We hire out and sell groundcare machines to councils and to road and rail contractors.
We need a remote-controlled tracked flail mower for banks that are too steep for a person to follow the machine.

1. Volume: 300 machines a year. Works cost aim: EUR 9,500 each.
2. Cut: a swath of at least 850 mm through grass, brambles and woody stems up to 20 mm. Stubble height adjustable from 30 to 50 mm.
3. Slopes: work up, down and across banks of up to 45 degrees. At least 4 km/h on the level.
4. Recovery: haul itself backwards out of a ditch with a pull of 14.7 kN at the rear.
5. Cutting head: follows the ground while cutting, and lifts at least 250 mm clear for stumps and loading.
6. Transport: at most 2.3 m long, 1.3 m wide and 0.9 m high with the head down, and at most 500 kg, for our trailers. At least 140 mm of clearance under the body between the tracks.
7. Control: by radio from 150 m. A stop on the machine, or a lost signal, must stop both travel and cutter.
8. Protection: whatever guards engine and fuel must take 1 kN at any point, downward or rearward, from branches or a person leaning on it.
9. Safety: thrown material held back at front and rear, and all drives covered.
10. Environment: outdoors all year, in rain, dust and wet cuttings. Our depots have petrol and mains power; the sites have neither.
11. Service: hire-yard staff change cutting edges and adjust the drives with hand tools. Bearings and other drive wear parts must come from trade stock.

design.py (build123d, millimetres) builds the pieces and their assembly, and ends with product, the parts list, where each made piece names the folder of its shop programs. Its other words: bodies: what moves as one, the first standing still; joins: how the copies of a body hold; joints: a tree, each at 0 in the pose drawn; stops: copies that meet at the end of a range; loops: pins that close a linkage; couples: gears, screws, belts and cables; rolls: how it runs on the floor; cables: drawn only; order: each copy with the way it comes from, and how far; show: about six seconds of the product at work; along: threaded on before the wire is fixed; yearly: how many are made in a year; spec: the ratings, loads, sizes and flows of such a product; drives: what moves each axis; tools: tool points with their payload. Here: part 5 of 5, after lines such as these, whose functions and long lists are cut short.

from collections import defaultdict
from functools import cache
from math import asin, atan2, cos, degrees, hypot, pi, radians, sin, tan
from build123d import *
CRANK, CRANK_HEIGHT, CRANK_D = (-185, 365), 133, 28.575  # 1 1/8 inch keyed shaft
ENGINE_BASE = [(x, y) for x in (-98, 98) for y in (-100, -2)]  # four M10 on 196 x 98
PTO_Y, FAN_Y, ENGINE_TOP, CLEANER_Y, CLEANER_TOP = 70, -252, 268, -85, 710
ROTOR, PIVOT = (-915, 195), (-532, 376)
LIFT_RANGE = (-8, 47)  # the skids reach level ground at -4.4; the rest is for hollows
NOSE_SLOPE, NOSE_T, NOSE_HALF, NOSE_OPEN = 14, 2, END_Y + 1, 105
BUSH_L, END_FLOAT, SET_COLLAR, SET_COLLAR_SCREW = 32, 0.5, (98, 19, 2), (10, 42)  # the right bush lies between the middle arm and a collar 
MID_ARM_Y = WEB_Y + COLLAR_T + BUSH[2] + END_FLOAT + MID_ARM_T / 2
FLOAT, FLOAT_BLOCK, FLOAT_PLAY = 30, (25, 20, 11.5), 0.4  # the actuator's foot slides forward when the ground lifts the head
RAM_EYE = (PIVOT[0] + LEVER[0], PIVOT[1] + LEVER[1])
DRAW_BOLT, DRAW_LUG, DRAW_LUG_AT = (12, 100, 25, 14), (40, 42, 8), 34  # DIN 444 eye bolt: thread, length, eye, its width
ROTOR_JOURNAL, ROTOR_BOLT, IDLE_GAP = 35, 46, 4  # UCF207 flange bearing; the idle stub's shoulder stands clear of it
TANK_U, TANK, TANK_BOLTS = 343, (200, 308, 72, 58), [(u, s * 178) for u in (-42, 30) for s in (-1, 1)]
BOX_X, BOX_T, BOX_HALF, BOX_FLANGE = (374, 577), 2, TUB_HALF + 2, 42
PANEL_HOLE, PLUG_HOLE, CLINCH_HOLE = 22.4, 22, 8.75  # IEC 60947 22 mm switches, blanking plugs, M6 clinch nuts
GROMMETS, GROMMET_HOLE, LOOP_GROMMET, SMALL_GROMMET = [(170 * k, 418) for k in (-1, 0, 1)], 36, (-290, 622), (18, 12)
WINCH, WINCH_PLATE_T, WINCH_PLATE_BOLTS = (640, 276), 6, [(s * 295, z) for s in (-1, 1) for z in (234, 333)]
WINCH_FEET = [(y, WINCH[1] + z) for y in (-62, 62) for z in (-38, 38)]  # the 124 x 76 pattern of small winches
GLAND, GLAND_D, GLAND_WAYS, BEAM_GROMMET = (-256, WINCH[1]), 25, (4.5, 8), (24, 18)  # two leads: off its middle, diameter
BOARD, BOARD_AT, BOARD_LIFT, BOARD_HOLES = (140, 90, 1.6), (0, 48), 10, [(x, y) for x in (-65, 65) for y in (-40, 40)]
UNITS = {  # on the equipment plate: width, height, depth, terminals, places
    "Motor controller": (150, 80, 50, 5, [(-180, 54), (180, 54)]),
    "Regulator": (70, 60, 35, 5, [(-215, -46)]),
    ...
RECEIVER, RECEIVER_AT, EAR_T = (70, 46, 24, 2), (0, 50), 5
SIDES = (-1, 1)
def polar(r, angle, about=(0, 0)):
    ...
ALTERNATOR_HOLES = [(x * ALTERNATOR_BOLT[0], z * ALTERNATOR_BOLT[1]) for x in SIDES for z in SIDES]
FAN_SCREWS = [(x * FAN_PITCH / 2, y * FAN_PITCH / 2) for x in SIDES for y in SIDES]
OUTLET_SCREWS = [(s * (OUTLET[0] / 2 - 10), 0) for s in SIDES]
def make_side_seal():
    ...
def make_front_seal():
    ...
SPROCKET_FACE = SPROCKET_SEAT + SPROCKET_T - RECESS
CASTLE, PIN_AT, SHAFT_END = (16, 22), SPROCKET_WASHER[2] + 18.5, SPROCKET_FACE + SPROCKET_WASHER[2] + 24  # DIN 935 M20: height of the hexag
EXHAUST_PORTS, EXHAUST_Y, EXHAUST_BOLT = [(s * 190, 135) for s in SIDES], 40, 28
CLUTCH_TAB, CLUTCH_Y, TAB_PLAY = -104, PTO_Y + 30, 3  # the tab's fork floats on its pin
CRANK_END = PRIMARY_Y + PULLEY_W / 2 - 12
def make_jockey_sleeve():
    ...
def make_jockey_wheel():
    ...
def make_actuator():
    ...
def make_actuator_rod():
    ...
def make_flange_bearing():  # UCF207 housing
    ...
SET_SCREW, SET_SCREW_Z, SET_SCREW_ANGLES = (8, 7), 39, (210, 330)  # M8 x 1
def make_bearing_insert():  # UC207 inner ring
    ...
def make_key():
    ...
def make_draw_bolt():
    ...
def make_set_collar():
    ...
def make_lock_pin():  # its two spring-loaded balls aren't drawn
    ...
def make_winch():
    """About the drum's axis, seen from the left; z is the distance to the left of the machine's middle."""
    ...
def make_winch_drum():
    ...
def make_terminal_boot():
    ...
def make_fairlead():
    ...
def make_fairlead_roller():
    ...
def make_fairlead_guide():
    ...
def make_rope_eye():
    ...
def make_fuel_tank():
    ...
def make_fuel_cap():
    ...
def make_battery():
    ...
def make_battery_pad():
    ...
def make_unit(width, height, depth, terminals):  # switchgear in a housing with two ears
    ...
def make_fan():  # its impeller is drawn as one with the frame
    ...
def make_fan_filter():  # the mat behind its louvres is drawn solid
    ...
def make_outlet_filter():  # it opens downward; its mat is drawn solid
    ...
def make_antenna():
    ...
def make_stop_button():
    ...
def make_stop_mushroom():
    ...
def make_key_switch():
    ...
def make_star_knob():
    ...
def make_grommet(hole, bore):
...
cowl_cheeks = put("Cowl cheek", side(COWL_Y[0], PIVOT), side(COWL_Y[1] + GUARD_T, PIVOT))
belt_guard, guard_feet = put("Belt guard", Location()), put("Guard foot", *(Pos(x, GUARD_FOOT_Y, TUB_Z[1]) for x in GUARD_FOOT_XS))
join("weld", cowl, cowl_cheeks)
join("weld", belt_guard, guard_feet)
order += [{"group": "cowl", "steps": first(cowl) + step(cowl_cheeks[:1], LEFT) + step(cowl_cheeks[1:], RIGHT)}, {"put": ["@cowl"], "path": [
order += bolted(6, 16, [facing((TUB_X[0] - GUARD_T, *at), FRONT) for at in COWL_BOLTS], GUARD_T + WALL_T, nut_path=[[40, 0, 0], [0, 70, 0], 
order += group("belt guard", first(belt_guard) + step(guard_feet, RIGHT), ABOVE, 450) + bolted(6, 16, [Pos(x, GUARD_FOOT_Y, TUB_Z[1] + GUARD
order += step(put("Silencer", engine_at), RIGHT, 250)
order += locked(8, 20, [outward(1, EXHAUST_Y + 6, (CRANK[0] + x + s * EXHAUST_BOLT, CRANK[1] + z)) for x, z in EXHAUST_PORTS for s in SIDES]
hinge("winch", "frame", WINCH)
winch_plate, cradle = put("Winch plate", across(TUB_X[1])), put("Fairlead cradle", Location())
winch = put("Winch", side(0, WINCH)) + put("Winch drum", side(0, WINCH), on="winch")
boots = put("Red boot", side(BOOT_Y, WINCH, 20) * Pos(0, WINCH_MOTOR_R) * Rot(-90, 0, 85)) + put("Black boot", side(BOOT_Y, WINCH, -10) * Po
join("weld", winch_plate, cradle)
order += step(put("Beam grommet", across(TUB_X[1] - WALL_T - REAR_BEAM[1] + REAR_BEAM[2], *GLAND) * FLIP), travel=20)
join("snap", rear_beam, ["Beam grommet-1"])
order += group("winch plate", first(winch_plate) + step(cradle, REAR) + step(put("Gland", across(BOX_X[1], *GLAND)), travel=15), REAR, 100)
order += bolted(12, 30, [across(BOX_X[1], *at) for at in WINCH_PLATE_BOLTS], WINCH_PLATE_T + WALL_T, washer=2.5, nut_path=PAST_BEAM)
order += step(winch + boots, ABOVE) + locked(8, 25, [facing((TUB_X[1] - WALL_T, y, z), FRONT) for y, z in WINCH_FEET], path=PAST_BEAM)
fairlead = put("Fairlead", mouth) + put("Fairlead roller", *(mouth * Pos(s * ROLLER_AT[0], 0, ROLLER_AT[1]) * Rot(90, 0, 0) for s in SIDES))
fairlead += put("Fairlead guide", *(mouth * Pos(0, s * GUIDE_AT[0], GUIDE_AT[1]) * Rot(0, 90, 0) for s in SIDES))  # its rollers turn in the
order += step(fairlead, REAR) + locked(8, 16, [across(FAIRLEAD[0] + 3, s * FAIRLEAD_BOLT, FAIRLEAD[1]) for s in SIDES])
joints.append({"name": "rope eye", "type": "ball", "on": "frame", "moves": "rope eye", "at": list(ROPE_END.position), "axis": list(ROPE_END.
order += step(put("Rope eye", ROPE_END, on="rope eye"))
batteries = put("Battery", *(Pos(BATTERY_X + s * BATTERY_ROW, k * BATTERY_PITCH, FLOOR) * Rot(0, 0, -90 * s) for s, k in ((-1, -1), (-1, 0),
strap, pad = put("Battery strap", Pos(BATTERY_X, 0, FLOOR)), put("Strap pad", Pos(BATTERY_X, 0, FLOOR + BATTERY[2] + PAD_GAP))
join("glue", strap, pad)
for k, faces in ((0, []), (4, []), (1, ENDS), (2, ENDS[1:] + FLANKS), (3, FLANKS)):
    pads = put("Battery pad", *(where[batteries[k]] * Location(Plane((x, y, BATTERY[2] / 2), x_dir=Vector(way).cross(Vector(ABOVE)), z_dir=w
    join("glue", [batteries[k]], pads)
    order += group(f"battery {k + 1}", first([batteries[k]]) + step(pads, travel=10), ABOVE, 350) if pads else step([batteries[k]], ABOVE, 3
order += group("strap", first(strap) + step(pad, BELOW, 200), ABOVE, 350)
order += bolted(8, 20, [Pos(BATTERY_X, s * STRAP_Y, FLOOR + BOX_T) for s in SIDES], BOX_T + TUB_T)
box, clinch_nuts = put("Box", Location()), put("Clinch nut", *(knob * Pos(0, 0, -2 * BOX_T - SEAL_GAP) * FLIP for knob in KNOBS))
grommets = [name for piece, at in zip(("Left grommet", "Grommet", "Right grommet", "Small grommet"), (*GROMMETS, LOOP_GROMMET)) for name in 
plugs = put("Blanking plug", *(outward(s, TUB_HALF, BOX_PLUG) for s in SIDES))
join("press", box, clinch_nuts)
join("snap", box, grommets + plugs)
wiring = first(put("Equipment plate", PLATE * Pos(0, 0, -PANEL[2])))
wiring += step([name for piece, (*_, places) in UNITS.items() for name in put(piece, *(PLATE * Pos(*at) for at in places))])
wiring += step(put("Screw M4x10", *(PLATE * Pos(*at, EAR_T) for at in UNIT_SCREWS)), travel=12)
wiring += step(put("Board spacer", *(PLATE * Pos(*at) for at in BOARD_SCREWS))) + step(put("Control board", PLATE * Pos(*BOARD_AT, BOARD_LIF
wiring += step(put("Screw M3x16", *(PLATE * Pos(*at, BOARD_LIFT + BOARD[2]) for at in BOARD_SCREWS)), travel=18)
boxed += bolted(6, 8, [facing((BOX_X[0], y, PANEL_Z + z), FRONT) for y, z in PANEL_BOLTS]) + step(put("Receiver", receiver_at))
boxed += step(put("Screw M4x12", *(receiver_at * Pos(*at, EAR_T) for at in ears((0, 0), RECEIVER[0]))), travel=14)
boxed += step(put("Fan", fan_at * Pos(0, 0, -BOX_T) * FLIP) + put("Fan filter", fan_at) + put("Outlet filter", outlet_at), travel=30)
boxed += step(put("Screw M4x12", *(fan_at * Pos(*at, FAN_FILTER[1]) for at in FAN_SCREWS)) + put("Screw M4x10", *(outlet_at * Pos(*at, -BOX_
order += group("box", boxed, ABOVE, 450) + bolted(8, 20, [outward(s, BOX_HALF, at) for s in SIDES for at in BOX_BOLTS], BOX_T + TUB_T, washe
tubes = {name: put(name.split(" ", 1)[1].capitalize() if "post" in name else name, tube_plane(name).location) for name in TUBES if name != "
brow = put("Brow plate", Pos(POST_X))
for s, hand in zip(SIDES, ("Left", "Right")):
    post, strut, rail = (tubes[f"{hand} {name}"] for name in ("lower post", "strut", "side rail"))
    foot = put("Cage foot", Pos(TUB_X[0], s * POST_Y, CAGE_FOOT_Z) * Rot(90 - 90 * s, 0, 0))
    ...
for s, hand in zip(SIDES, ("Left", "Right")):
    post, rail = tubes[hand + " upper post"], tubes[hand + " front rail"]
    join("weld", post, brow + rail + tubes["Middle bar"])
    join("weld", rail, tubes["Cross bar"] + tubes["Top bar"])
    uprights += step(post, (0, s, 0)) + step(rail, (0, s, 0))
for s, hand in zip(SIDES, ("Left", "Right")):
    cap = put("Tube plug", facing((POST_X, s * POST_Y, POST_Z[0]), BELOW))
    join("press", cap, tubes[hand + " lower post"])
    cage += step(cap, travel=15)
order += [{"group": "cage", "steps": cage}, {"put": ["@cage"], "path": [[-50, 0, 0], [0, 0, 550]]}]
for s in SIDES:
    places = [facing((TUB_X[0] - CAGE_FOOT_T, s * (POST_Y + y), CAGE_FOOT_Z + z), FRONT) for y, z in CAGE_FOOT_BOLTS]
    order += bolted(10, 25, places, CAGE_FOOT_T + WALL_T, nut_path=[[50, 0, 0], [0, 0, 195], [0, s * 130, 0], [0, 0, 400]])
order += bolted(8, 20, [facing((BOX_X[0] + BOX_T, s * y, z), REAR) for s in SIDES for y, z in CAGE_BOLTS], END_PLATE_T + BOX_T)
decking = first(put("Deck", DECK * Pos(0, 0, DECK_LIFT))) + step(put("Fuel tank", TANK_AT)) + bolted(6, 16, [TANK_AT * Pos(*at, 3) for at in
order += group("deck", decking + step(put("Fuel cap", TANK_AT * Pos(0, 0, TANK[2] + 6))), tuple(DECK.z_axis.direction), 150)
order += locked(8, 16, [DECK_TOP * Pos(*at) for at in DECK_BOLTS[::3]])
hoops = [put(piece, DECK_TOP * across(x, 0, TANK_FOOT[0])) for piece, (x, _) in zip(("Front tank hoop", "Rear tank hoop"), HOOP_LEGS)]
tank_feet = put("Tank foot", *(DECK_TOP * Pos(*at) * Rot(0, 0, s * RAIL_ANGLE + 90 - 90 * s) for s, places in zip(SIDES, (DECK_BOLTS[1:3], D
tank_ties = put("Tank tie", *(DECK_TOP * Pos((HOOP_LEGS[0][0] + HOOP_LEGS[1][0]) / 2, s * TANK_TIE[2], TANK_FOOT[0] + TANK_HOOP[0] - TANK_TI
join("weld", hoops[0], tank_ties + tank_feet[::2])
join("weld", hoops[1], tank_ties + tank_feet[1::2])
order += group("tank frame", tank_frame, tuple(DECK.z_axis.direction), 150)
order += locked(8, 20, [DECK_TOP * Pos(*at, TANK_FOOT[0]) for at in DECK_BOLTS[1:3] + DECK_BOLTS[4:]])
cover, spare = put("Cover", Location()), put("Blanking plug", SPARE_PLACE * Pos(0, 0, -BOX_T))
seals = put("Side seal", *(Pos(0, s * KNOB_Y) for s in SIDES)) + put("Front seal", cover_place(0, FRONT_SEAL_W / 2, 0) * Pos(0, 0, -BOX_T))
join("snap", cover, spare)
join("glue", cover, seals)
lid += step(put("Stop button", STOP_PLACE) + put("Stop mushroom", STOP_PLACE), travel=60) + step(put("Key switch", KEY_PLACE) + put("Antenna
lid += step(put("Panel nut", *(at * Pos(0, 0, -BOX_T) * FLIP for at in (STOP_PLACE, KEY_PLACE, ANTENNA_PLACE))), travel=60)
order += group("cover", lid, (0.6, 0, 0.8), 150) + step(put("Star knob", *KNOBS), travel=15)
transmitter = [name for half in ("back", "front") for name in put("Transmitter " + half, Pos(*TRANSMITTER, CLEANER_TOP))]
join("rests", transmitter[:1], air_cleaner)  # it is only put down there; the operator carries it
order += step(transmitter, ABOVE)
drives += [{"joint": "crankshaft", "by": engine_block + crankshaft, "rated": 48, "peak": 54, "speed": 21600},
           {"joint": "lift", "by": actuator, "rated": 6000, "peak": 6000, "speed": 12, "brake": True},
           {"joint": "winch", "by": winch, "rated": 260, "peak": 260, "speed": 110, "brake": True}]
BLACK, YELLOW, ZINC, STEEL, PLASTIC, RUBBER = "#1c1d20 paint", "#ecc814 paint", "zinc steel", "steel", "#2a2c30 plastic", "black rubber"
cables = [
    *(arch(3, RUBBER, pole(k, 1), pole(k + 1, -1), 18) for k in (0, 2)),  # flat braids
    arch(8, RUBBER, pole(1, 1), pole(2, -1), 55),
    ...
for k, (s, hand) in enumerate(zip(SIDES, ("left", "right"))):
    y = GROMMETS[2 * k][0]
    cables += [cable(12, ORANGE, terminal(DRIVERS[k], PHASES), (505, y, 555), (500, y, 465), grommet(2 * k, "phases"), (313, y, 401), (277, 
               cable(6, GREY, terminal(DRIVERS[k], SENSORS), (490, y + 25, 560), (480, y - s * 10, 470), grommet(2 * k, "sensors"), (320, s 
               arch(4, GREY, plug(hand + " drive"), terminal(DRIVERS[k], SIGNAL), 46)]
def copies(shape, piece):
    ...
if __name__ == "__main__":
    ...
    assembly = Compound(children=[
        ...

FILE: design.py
        *copies(make_jockey_sleeve(), "Jockey sleeve"),  # Jockey sleeve
        *copies(make_jockey_wheel(), "Jockey wheel"),  # Jockey wheel
        *copies(make_draw_bolt(), "Draw bolt"),  # Draw bolt
        *copies(make_key(), "Key"),  # Key
        *copies(make_set_collar(), "Set collar"),  # Set collar
        *copies(make_flange_bearing(), "Flange bearing"),  # Flange bearing
        *copies(make_bearing_insert(), "Bearing insert"),  # Bearing insert
        *copies(make_stud(*SET_SCREW), "Set screw"),  # Set screw
        *copies(make_actuator(), "Actuator"),  # Actuator
        *copies(make_actuator_rod(), "Actuator rod"),  # Actuator rod
        *copies(make_chain(), "Chain"),  # Chain
        *copies(make_stud(8, 2 * NOSE_HALF + 26), "Chain rod"),  # Chain rod
        *copies(make_e_clip(), "E-clip"),  # E-clip
        *copies(make_lock_pin(), "Lock pin"),  # Lock pin
        *copies(make_winch(), "Winch"),  # Winch
        *copies(make_winch_drum(), "Winch drum"),  # Winch drum
        *copies(make_terminal_boot(), "Red boot"),  # Red boot
        *copies(make_terminal_boot(), "Black boot"),  # Black boot
        *copies(make_fairlead(), "Fairlead"),  # Fairlead
        *copies(make_fairlead_roller(), "Fairlead roller"),  # Fairlead roller
        *copies(make_fairlead_guide(), "Fairlead guide"),  # Fairlead guide
        *copies(make_rope_eye(), "Rope eye"),  # Rope eye
        *copies(make_gland(), "Gland"),  # Gland
        *copies(make_battery(), "Battery"),  # Battery
        *copies(make_battery_pad(), "Battery pad"),  # Battery pad
        *copies(make_unit(*UNITS["Motor controller"][:4]), "Motor controller"),  # Motor controller
        *copies(make_unit(*UNITS["Regulator"][:4]), "Regulator"),  # Regulator
        *copies(make_unit(*UNITS["Contactor"][:4]), "Contactor"),  # Contactor
        *copies(make_unit(*UNITS["Precharge resistor"][:4]), "Precharge resistor"),  # Precharge resistor
        *copies(make_unit(*UNITS["Shunt"][:4]), "Shunt"),  # Shunt
        *copies(make_unit(*UNITS["Fuse holder"][:4]), "Fuse holder"),  # Fuse holder
        *copies(make_unit(*UNITS["Fuse block"][:4]), "Fuse block"),  # Fuse block
        *copies(make_unit(*UNITS["Lift relay"][:4]), "Lift relay"),  # Lift relay
        *copies(make_unit(*UNITS["Winch relay"][:4]), "Winch relay"),  # Winch relay
        *copies(make_unit(*RECEIVER), "Receiver"),  # Receiver
        *copies(make_washer(3.2, 6, BOARD_LIFT), "Board spacer"),  # Board spacer
        *copies(make_stop_button(), "Stop button"),  # Stop button
        *copies(make_stop_mushroom(), "Stop mushroom"),  # Stop mushroom
        *copies(make_key_switch(), "Key switch"),  # Key switch
        *copies(make_antenna(), "Antenna"),  # Antenna
        *copies(make_fan(), "Fan"),  # Fan
        *copies(make_fan_filter(), "Fan filter"),  # Fan filter
        *copies(make_outlet_filter(), "Outlet filter"),  # Outlet filter
        *copies(make_side_seal(), "Side seal"),  # Side seal
        *copies(make_front_seal(), "Front seal"),  # Front seal
        *copies(make_nut(22, 28, 6), "Panel nut"),  # Panel nut
        *copies(make_star_knob(), "Star knob"),  # Star knob
        *copies(make_clinch_nut(), "Clinch nut"),  # Clinch nut
        *copies(make_pierced_grommet(0), "Left grommet"),  # Left grommet
        *copies(make_pierced_grommet(1), "Grommet"),  # Grommet
        *copies(make_pierced_grommet(2), "Right grommet"),  # Right grommet
        *copies(make_grommet(*SMALL_GROMMET), "Small grommet"),  # Small grommet
        *copies(make_grommet(PLUG_HOLE, 0), "Blanking plug"),  # Blanking plug
        *copies(make_tube_plug(), "Tube plug"),  # Tube plug
        *copies(make_fuel_tank(), "Fuel tank"),  # Fuel tank
        *copies(make_fuel_cap(), "Fuel cap"),  # Fuel cap
        *copies(make_transmitter_back(), "Transmitter back"),  # Transmitter back
        *copies(make_transmitter_front(), "Transmitter front"),  # Transmitter front
        *copies(make_screw(6, 12, 10.5, 3.3), "Screw M6x12"),  # Screw M6x12
        *copies(make_screw(8, 30, 13, 8), "Screw M8x30"),  # Screw M8x30
        *copies(make_screw(4, 10, 7, 4), "Screw M4x10"),  # Screw M4x10
        *copies(make_screw(4, 12, 7, 4), "Screw M4x12"),  # Screw M4x12
        *copies(make_screw(3, 16, 5.6, 2.4), "Screw M3x16"),  # Screw M3x16
        *copies(make_bolt(6, 8), "Bolt M6x8"),  # Bolt M6x8
        *copies(make_bolt(6, 16), "Bolt M6x16"),  # Bolt M6x16
        *copies(make_bolt(6, 20), "Bolt M6x20"),  # Bolt M6x20
        *copies(make_bolt(6, 45), "Bolt M6x45"),  # Bolt M6x45
        *copies(make_bolt(8, 16), "Bolt M8x16"),  # Bolt M8x16
        *copies(make_bolt(8, 20), "Bolt M8x20"),  # Bolt M8x20
        *copies(make_bolt(8, 25), "Bolt M8x25"),  # Bolt M8x25
        *copies(make_bolt(8, 40), "Bolt M8x40"),  # Bolt M8x40
        *copies(make_bolt(8, 60), "Bolt M8x60"),  # Bolt M8x60
        *copies(make_bolt(10, 25), "Bolt M10x25"),  # Bolt M10x25
        *copies(make_bolt(10, 30), "Bolt M10x30"),  # Bolt M10x30
        *copies(make_bolt(10, 35), "Bolt M10x35"),  # Bolt M10x35
        *copies(make_bolt(12, 30), "Bolt M12x30"),  # Bolt M12x30
        *copies(make_bolt(12, 40), "Bolt M12x40"),  # Bolt M12x40
        *copies(make_bolt(12, 50), "Bolt M12x50"),  # Bolt M12x50
        *copies(make_bolt(12, 120), "Bolt M12x120"),  # Bolt M12x120
        *copies(make_locknut(6), "Locknut M6"),  # Locknut M6
        *copies(make_locknut(8), "Locknut M8"),  # Locknut M8
        *copies(make_locknut(10), "Locknut M10"),  # Locknut M10
        *copies(make_locknut(12), "Locknut M12"),  # Locknut M12
        *copies(make_washer(6.4, 12, 1.6), "Washer M6"),  # Washer M6
        *copies(make_washer(8.4, 16, 1.6), "Washer M8"),  # Washer M8
        *copies(make_washer(10.5, 20, 2), "Washer M10"),  # Washer M10
        *copies(make_washer(13, 24, 2.5), "Washer M12"),  # Washer M12
    ])

# ---------------------------------------------------------------- the product
S235, S355, DC01, C45, IRON, ALUMINIUM = "mild steel S235", "structural steel S355", "steel DC01", "steel C45", "cast iron", "aluminium A380"
ALLOY, BEARING_STEEL = "alloy steel 42CrMo4", "bearing steel 100Cr6"
GEARMOTOR = "gearmotor: brushless motor 48 V 1500 W 3000 rpm with Hall sensors, thermistor and spring brake 8 N m, on a two-stage 28:1 reducer"
ENGINE = "V-twin petrol engine 764 cm3, 18 kW at 3600 rpm, with electric starter, charge coil and throttle servo, fuel pump and filter"
GENERATOR = "permanent-magnet alternator 56 V 2.5 kW with pulley SPA 70"
CLUTCH = "electromagnetic clutch-brake 12 V 4 A, 200 N m, brake 16 N m, with pulley 2 x SPB 125"
JOCKEY_UNIT = "flat idler pulley 112 x 44 with sealed ball bearings"
ROTOR_BEARING = "flange bearing UCF207 with grease nipple"
RAM = "linear actuator 12 V 20 A, 6 kN moving and 18 kN static, stroke 125, self-locking lead screw, with end switches"
HAULER = "winch 1.5 t: motor 12 V 1 kW, planetary gearbox 153:1 with brake, 6 m of rope"
ROPE_GUIDE = "four-roller fairlead"
STOP = "mushroom stop button 22 mm, normally closed, 10 A, IP65"
RADIO = "radio transmitter 2.4 GHz, 200 m, with two sticks and USB-C charging"


def thread(d, mouth, end, pitch=None, male=False):
    return {"male": male, "d": d, "pitch": pitch or {3: 0.5, 4: 0.7, 6: 1, 8: 1.25, 10: 1.5}[d], "from": list(mouth), "to": list(end)}


def bought(name, finish, grams, material=S235, **more):
    return {"bought": name, "finish": finish, "grams": grams, "material": material, **more}


MADE = {
    "Tub": (S235, BLACK),
    "Front wall": (S235, BLACK),
    "Rear wall": (S355, BLACK),
    "Rear beam": (S355, BLACK),
    "Keel": (S235, BLACK),
    "Pivot web": (S235, BLACK),
    "Engine bed": (S235, BLACK),
    "Jack lug": (S235, BLACK),
    "Ram lug": (S235, BLACK),
    "Head stop": (S235, BLACK),
    "Float block": ("phosphor bronze", "phosphor bronze"),
    "Drive bearer": (S235, BLACK),
    "Alternator bracket": (S235, BLACK),
    "Cross member": (S235, BLACK),
    "Skirt": (S235, BLACK),
    "Battery stop": (S235, BLACK),
    "Side stop": (S235, BLACK),
    "Sill": (S235, BLACK),
    "Gusset": (S235, BLACK),
    "Track beam": (S235, BLACK),
    "Tension lug": (S235, BLACK),
    "Idler": (IRON, BLACK),
    "Roller": (IRON, BLACK),
    "Axle": (C45, ZINC),
    "Wheel spacer": (S235, ZINC),
    "Short spacer": (S235, ZINC),
    "Yoke back": (S355, ZINC),
    "Yoke cheek": (S235, ZINC),
    "Inner sprocket guard": (DC01, BLACK),
    "Outer sprocket guard": (DC01, BLACK),
    "Sprocket guard lug": (S235, BLACK),
    "Sprocket": (C45, "#3a3a3c paint"),
    "Collar": (S235, BLACK),
    "Pivot bush": ("phosphor bronze", "phosphor bronze"),
    "Hood": (S235, BLACK),
    "Left end plate": (S235, BLACK),
    "Right end plate": (S235, BLACK),
    "Middle arm": (S235, BLACK),
    "Hood rib": (S235, BLACK),
    "Hood liner": (S355, BLACK),
    "Slot cover": (S235, BLACK),
    "Case lug": (S235, BLACK),
    "Draw lug": (S235, BLACK),
    "Rotor tube": (S355, BLACK),
    "Rotor disc": (S355, BLACK),
    "Balance weight": (S235, BLACK),
    "Drive stub": (S355, BLACK),
    "Idle stub": (S355, BLACK),
    "Flail lug": (S355, BLACK),
    "Flail bush": ("case-hardening steel 16MnCr5", "blackened steel"),
    "Flail": ("alloy steel 42CrMo4", "blackened steel"),
    "Rear flap": ("rubber NR", "#b8541c rubber"),
    "Flap strip": (S235, "#4a4a4c paint"),
    "Skid web": (S235, ZINC),
    "Skid runner": (S235, ZINC),
    "Skid grip": (S235, ZINC),
    "Nose": (DC01, YELLOW),
    "Nose cheek": (DC01, YELLOW),
    "Lock cheek": (DC01, YELLOW),
    "Knuckle": (S235, YELLOW),
    "Hinge rod": ("stainless steel 303", "stainless steel 304"),
    "Guard hoop": (S235, YELLOW),
    "Leg sleeve": (S235, YELLOW),
    "Stay tab": (S235, YELLOW),
    "Guard bar": (S235, YELLOW),
    "Guard mesh": (DC01, YELLOW),
    "Cross tube": (S355, ZINC),
    "Tube flange": (S355, ZINC),
    "Tube ring": (S355, ZINC),
    "Cross shaft": (C45, "blackened steel"),
    "Ram pin": (C45, ZINC),
    "End washer": (S235, ZINC),
    "Jockey spacer": (S235, ZINC),
    "Case rim": (DC01, BLACK),
    "Case face": (DC01, BLACK),
    "Belt guard": (DC01, BLACK),
    "Guard foot": (S235, BLACK),
    "Guard back": (DC01, BLACK),
    "Cowl band": (DC01, BLACK),
    "Cowl cheek": (DC01, BLACK),
    "Alternator guard": (DC01, BLACK),
    "Guard spacer": (S235, ZINC),
    "Torque pin": (C45, ZINC),
    "Battery strap": (DC01, ZINC),
    "Winch plate": (S355, BLACK),
    "Fairlead cradle": (S355, BLACK),
    "Box": (DC01, BLACK),
    "Equipment plate": ("aluminium 5052-H32", "aluminium"),
    "Control board": ("FR4", "green plastic"),
    "Lower post": (S235, YELLOW),
    "Upper post": (S235, YELLOW),
    "Left strut": (S235, YELLOW),
    "Right strut": (S235, YELLOW),
    "Left side rail": (S235, YELLOW),
    "Right side rail": (S235, YELLOW),
    "Left front rail": (S235, YELLOW),
    "Right front rail": (S235, YELLOW),
    "Cross bar": (S235, YELLOW),
    "Top bar": (S235, YELLOW),
    "Middle bar": (S235, YELLOW),
    "Brow plate": (S235, YELLOW),
    "Cage foot": (S235, YELLOW),
    "Rail plate": (S235, YELLOW),
    "Deck tab": (S235, YELLOW),
    "Front tank hoop": (S235, YELLOW),
    "Rear tank hoop": (S235, YELLOW),
    "Tank tie": (S235, YELLOW),
    "Tank foot": (S235, YELLOW),
    "Deck": (DC01, BLACK),
    "Cover": (DC01, BLACK),
}
BOUGHT = {
    "Track": bought("rubber track 180 x 68 x 40, steel cores and cords", "#2b2c2e rubber", 15000, "rubber"),
    "Left reducer": bought(GEARMOTOR, BLACK, 3000, ALUMINIUM),
    "Right reducer": bought(GEARMOTOR, BLACK, 3000, ALUMINIUM),
    "Output shaft": bought(GEARMOTOR, STEEL, 3000, ALLOY, threads=[thread(20, (0, 0, SHAFT_END), (0, 0, SPROCKET_FACE), 1.5, True)]),
    "Countershaft": bought(GEARMOTOR, STEEL, 1100, ALLOY),
    "Motor stator": bought(GEARMOTOR, BLACK, 3400, ALUMINIUM),
    "Motor rotor": bought(GEARMOTOR, STEEL, 1600, ALLOY),
    "Motor brake": bought(GEARMOTOR, BLACK, 900),
    "Castle nut": bought("castle nut DIN 935 M20x1.5", "#b89a5a paint", 75, C45, threads=[thread(20, (0, 0, 0), (0, 0, CASTLE[0]), 1.5)]),
    "Spring pin": bought("spring pin ISO 8752 4x32", ZINC, 2, "spring steel"),
    "Sprocket washer": bought("hardened washer DIN 6340 M20, 21 x 50 x 6", "blackened steel", 76, C45),
    "Axle washer": bought("conical spring washer DIN 6796 M12, pressed flat", ZINC, 12, "spring steel"),
    "Lock washer M6": bought("wedge-lock washer pair DIN 25201 M6, wide", ZINC, 2, "spring steel"),
    "Lock washer M8": bought("wedge-lock washer pair DIN 25201 M8, wide", ZINC, 3, "spring steel"),
    "Lock washer M10": bought("wedge-lock washer pair DIN 25201 M10, wide", ZINC, 5, "spring steel"),
    "Grease nipple": bought("grease nipple DIN 71412 A M6", ZINC, 3, threads=[thread(6, (0, 0, 0), (0, 0, -5.5), male=True)]),
    "Strap pad": bought("self-adhesive EPDM foam strip 60 x 6", "black rubber", 30, "foam"),
    "Battery pad": bought("self-adhesive EPDM foam pad 60 x 150 x 6", RUBBER, 8, "foam"),
    "Beam grommet": bought("rubber grommet 24 x 18", RUBBER, 3, "rubber"),
    "Tension screw": bought("socket cap screw DIN 912 M16x130, fully threaded", ZINC, 230, ALLOY, threads=[thread(16, (0, 0, 0), (0, 0, -130), 2, True)]),
    "Tension nut": {"bought": "ISO4032 M16"},
    "Jack screw": {"bought": "ISO4017 M10x80"},
    "Jack nut": {"bought": "ISO4032 M10"},
    "Wheel bearing inner ring": bought("ball bearing 6204-2RS 20 x 47 x 14", STEEL, 36, BEARING_STEEL),
    "Shaft bearing inner ring": bought("ball bearing 6206-2RS C3 30 x 62 x 16", STEEL, 70, BEARING_STEEL),
    "Wheel bearing outer ring": bought("ball bearing 6204-2RS 20 x 47 x 14", STEEL, 70, BEARING_STEEL),
    "Shaft bearing outer ring": bought("ball bearing 6206-2RS C3 30 x 62 x 16", STEEL, 130, BEARING_STEEL),
    "Engine block": bought(ENGINE, "#3c3e40 paint", 27000, ALUMINIUM, threads=[*(thread(10, (x, -CRANK_HEIGHT, -y), (x, 24 - CRANK_HEIGHT, -y)) for x, y in ENGINE_BASE),
                           *(thread(8, (x + s * EXHAUST_BOLT, z, -EXHAUST_Y), (x + s * EXHAUST_BOLT, z, 20 - EXHAUST_Y)) for x, z in EXHAUST_PORTS for s in SIDES),
                           thread(8, (CLUTCH_TAB, 0, -PTO_Y), (CLUTCH_TAB, 0, 20 - PTO_Y))]),
    "Crankshaft": bought(ENGINE, "blackened steel", 13000, ALLOY, threads=[thread(10, (0, 0, -CRANK_END), (0, 0, 30 - CRANK_END))]),
    "Engine shroud": bought(ENGINE, PLASTIC, 1800, "PP"),
    "Air cleaner": bought(ENGINE, PLASTIC, 1200, "PP"),
    "Silencer": bought("silencer with heat shield for the 764 cm3 twin", "#4a4c50 paint", 3500),
    "Alternator": bought(GENERATOR, "aluminium", 4000, ALUMINIUM, threads=[thread(8, (x, y, 0), (x, y, -16)) for x, y in ALTERNATOR_HOLES]),
    "Alternator rotor": bought(GENERATOR, STEEL, 2300),
    "Crank pulley": bought("V-pulley 1 x SPA 100, bore 1 1/8 inch, keyed", "blackened steel", 900, IRON),
    "Pulley": bought("V-pulley 2 x SPB 150, bore 30 H7, keyed", "blackened steel", 2600, IRON),
    "Rotor pulley": bought("V-pulley 2 x SPB 140, bore 30 H7, keyed", "blackened steel", 2300, IRON),
    "Clutch coil": bought(CLUTCH, ZINC, 1700),
    "Clutch pulley": bought(CLUTCH, ZINC, 3600),
    "Alternator belt": bought("V-belt XPA 900", RUBBER, 110, "rubber"),
    "Primary belt": bought("banded V-belt 2 x XPB 1120", RUBBER, 520, "rubber"),
    "Rotor belt": bought("banded V-belt 2 x XPB 1340", RUBBER, 620, "rubber"),
    "Jockey sleeve": bought(JOCKEY_UNIT, STEEL, 100),
    "Jockey wheel": bought(JOCKEY_UNIT, ZINC, 800),
    "Draw bolt": bought("eye bolt DIN 444 LB M12x100", ZINC, 100, threads=[thread(12, (0, 0, DRAW_BOLT[1]), (0, 0, 20), 1.75, True)]),
    "Key": bought("parallel key DIN 6885 A 8 x 7 x 28", STEEL, 12, C45),
    "Set collar": bought("one-piece clamp collar 70 x 98 x 19", ZINC, 520, threads=[thread(8, (-SET_COLLAR[2] / 2, SET_COLLAR_SCREW[1], SET_COLLAR[1] / 2), (-24, SET_COLLAR_SCREW[1], SET_COLLAR[1] / 2))]),
    "Flange bearing": bought(ROTOR_BEARING, BLACK, 1150, IRON),
    "Bearing insert": bought(ROTOR_BEARING, STEEL, 330, BEARING_STEEL, threads=[thread(8, (*polar(24, a), SET_SCREW_Z), (*polar(ROTOR_JOURNAL / 2, a), SET_SCREW_Z), 1) for a in SET_SCREW_ANGLES]),
    "Set screw": bought("cup-point set screw M8x1 x 7 with locking patch", "blackened steel", 2, ALLOY, threads=[thread(8, (0, 0, 0), (0, 0, -SET_SCREW[1]), 1, True)]),
    "Actuator": bought(RAM, "aluminium", 3000, ALUMINIUM),
    "Actuator rod": bought(RAM, "stainless steel 304", 800, "stainless steel 304"),
    "Chain": bought("welded chain 6 x 28 x 21, four links", ZINC, 72),
    "Chain rod": {"bought": "ROD M8x1020"},
    "E-clip": {"bought": "DIN6799 9"},
    "Lock pin": bought("ball-lock pin 8 x 12 with push button", "stainless steel 304", 30, "stainless steel 303"),
    "Winch": bought(HAULER, BLACK, 5600, ALUMINIUM, threads=[thread(8, (BOX_X[1] - WINCH[0], z - WINCH[1], -y), (BOX_X[1] - WINCH[0] + 18, z - WINCH[1], -y)) for y, z in WINCH_FEET]),
    "Winch drum": bought(HAULER, ZINC, 1700),
    "Red boot": bought(HAULER, "#c8202a rubber", 15, "rubber"),
    "Black boot": bought(HAULER, RUBBER, 15, "rubber"),
    "Fairlead": bought(ROPE_GUIDE, BLACK, 450),
    "Fairlead roller": bought(ROPE_GUIDE, ZINC, 120),
    "Fairlead guide": bought(ROPE_GUIDE, ZINC, 100),
    "Rope eye": bought("wire rope eye with thimble and ferrule, 5 mm", "#d8b458 paint", 40),
    "Gland": bought("cable gland M25x1.5 with an insert for two 8 mm leads", PLASTIC, 16, "PA6", threads=[thread(GLAND_D, (0, 0, 0), (0, 0, -9), 1.5, True)]),
    "Battery": bought("sealed lead-acid battery 12 V 20 Ah", PLASTIC, 5700, "ABS"),
    "Motor controller": bought("BLDC motor controller 48 V 100 A with brake output and thermistor input", "aluminium", 900, ALUMINIUM),
    "Regulator": bought("rectifier-regulator 56 V 50 A with battery current limit (set to 6 A) and temperature probe", "aluminium", 350, ALUMINIUM),
    "Contactor": bought("sealed main contactor 48 V 200 A with mirror contact, coil 12 V 0.7 A", PLASTIC, 400, "PA6-GF30"),
    "Precharge resistor": bought("fusible precharge resistor 470 ohm 25 W in an aluminium case", "aluminium", 20, ALUMINIUM),
    "Shunt": bought("shunt 200 A 75 mV on its base", PLASTIC, 60, "PA6-GF30"),
    "Fuse holder": bought("fuse holder with MEGA fuse 58 V 100 A", "#b02020 plastic", 80, "PA6-GF30"),
    "Fuse block": bought("three-way block with 58 V blade fuses of 1 A, 10 A and 30 A", PLASTIC, 70, "PA6-GF30"),
    "Lift relay": bought("reversing relay 12 V 40 A, coils 0.2 A", PLASTIC, 90, "PA6-GF30"),
    "Winch relay": bought("reversing contactor 12 V 250 A, coils 2 A", PLASTIC, 450, "PA6-GF30"),
    "Receiver": bought("radio receiver 2.4 GHz, 10 channels, 5 V, with fail-safe and antenna socket, IP67", PLASTIC, 60, "ABS"),
    "Antenna": bought("disc antenna 2.4 GHz for a 22 mm hole, IP67", "#55565a plastic", 25, "ABS", threads=[thread(22, (0, 0, 0), (0, 0, -14), 1.5, True)]),
    "Fan": bought("fan 92 x 25, 12 V 3 W, IP55, with M4 inserts", PLASTIC, 100, "PBT-GF30", threads=[thread(4, (x, y, 0), (x, y, 10)) for x, y in FAN_SCREWS]),
    "Fan filter": bought("louvred air filter for a 92 fan, IP54", PLASTIC, 40, "ABS"),
    "Outlet filter": bought("louvred vent 320 x 22 with filter mat, IP54, with M4 inserts", PLASTIC, 40, "ABS", threads=[thread(4, (x, y, 0), (x, y, 10)) for x, y in OUTLET_SCREWS]),
    "Side seal": bought("self-adhesive EPDM foam strip 48 x 3", RUBBER, 10, "foam"),
    "Front seal": bought("self-adhesive EPDM foam strip 40 x 3", RUBBER, 10, "foam"),
    "Board spacer": bought("nylon spacer 6 x 3.2 x 10", "white plastic", 1, "PA6"),
    "Stop button": bought(STOP, PLASTIC, 45, "PA6", threads=[thread(22, (0, 0, 0), (0, 0, -14), 1.5, True)]),
    "Stop mushroom": bought(STOP, "#e03038 plastic", 15, "PA6"),
    "Key switch": bought("key switch 22 mm with key, 10 A, IP65", "chrome", 70, "zinc", threads=[thread(22, (0, 0, 0), (0, 0, -14), 1.5, True)]),
    "Panel nut": bought("panel nut M22x1.5", ZINC, 12, threads=[thread(22, (0, 0, 0), (0, 0, 6), 1.5)]),
    "Star knob": bought("star knob 38 with stud M6x12", PLASTIC, 20, threads=[thread(6, (0, 0, 0), (0, 0, -12), male=True)]),
    "Clinch nut": {"bought": "CLINCH M6"},
    "Left grommet": bought("closed rubber grommet 36, pierced for two leads", RUBBER, 8, "rubber"),
    "Grommet": bought("closed rubber grommet 36, pierced for six leads", RUBBER, 8, "rubber"),
    "Right grommet": bought("closed rubber grommet 36, pierced for five leads", RUBBER, 8, "rubber"),
    "Small grommet": bought("rubber grommet 18 x 12", RUBBER, 2, "rubber"),
    "Blanking plug": bought("rubber blanking plug 22", "#55565a rubber", 4, "rubber"),
    "Tube plug": bought("ribbed tube plug 34", PLASTIC, 6, "LDPE"),
    "Fuel tank": bought("pressed steel fuel tank 6 litres, with tap and strainer", BLACK, 1900, threads=[thread(48, (0, 0, TANK[2] + 22), (0, 0, TANK[2] + 6), 3, True)]),
    "Fuel cap": bought("vented fuel cap M48x3", PLASTIC, 60, "PA6", threads=[thread(48, (0, 0, 0), (0, 0, 16), 3)]),
    "Transmitter back": bought(RADIO, "#34373c plastic", 650, "ABS"),
    "Transmitter front": bought(RADIO, "#f08a1c plastic", 350, "ABS"),
    "Screw M6x12": {"bought": "ISO7380 M6x12", "finish": "blackened steel"},
    "Screw M8x30": {"bought": "ISO4762 M8x30"},
    "Screw M4x10": {"bought": "ISO4762 M4x10"},
    "Screw M4x12": {"bought": "ISO4762 M4x12"},
    "Screw M3x16": {"bought": "ISO7045 M3x16"},
}
STANDARDS = {"Bolt": "ISO4017", "Locknut": "ISO7040", "Washer": "ISO7089"}

product = {
    "name": "Radio-controlled tracked flail mower",
    "yearly": 300,
    "pieces": {
        **{name: {"folder": name.lower().replace(" ", "_"), "material": material, "finish": finish} for name, (material, finish) in MADE.items()},
        **BOUGHT,
        **{name: {"bought": f"{STANDARDS[name.split()[0]]} {name.split()[1]}"} for name in layout if name.split()[0] in STANDARDS},
    },
    "bodies": dict(bodies),
    "joins": joins,
    "joints": joints,
    "loops": [{"between": ["lift", "head"], "at": [RAM_EYE[0], MID_ARM_Y, RAM_EYE[1]], "axis": list(RIGHT)}],
    "couples": couples,
    "stops": [{"joint": "nose", "at": 0, "between": nose + end_plates[:1]}, {"joint": "nose", "at": NOSE_OPEN, "between": cheeks[:1] + hoop},
              {"joint": "head", "at": LIFT_RANGE[0], "between": middle_arm + head_stop}, *({"joint": "float", "at": at, "between": float_block + ram_lug} for at in (0, FLOAT))],
    "drives": drives,
    "rolls": {"along": list(FRONT), "wheels": road_wheels},
    "tools": [{"on": rotor_tube[0], "at": [ROTOR[0], 0, ROTOR[1]], "payload_kg": 0}],  # it cuts, and carries nothing
    "cables": cables,
    "order": order,
    "show": [
        {"move": {**SEATED, "lift": 90}, "seconds": 1.5},
        {"move": {**SEATED, "lift": 0, "crankshaft": 720}, "seconds": 1.5},
        {"move": {**SEATED, "crankshaft": 2880, "roll": 600, "winch": 360}, "seconds": 3, "steady": True},
    ],
    "spec": {
        "grams": 380000,
        "volts": 48,
        "loads": [{"on": winch[0], "newtons": 14700, "way": list(REAR)}, {"joint": "rotor", "newton_metres": 58}],
    },
}
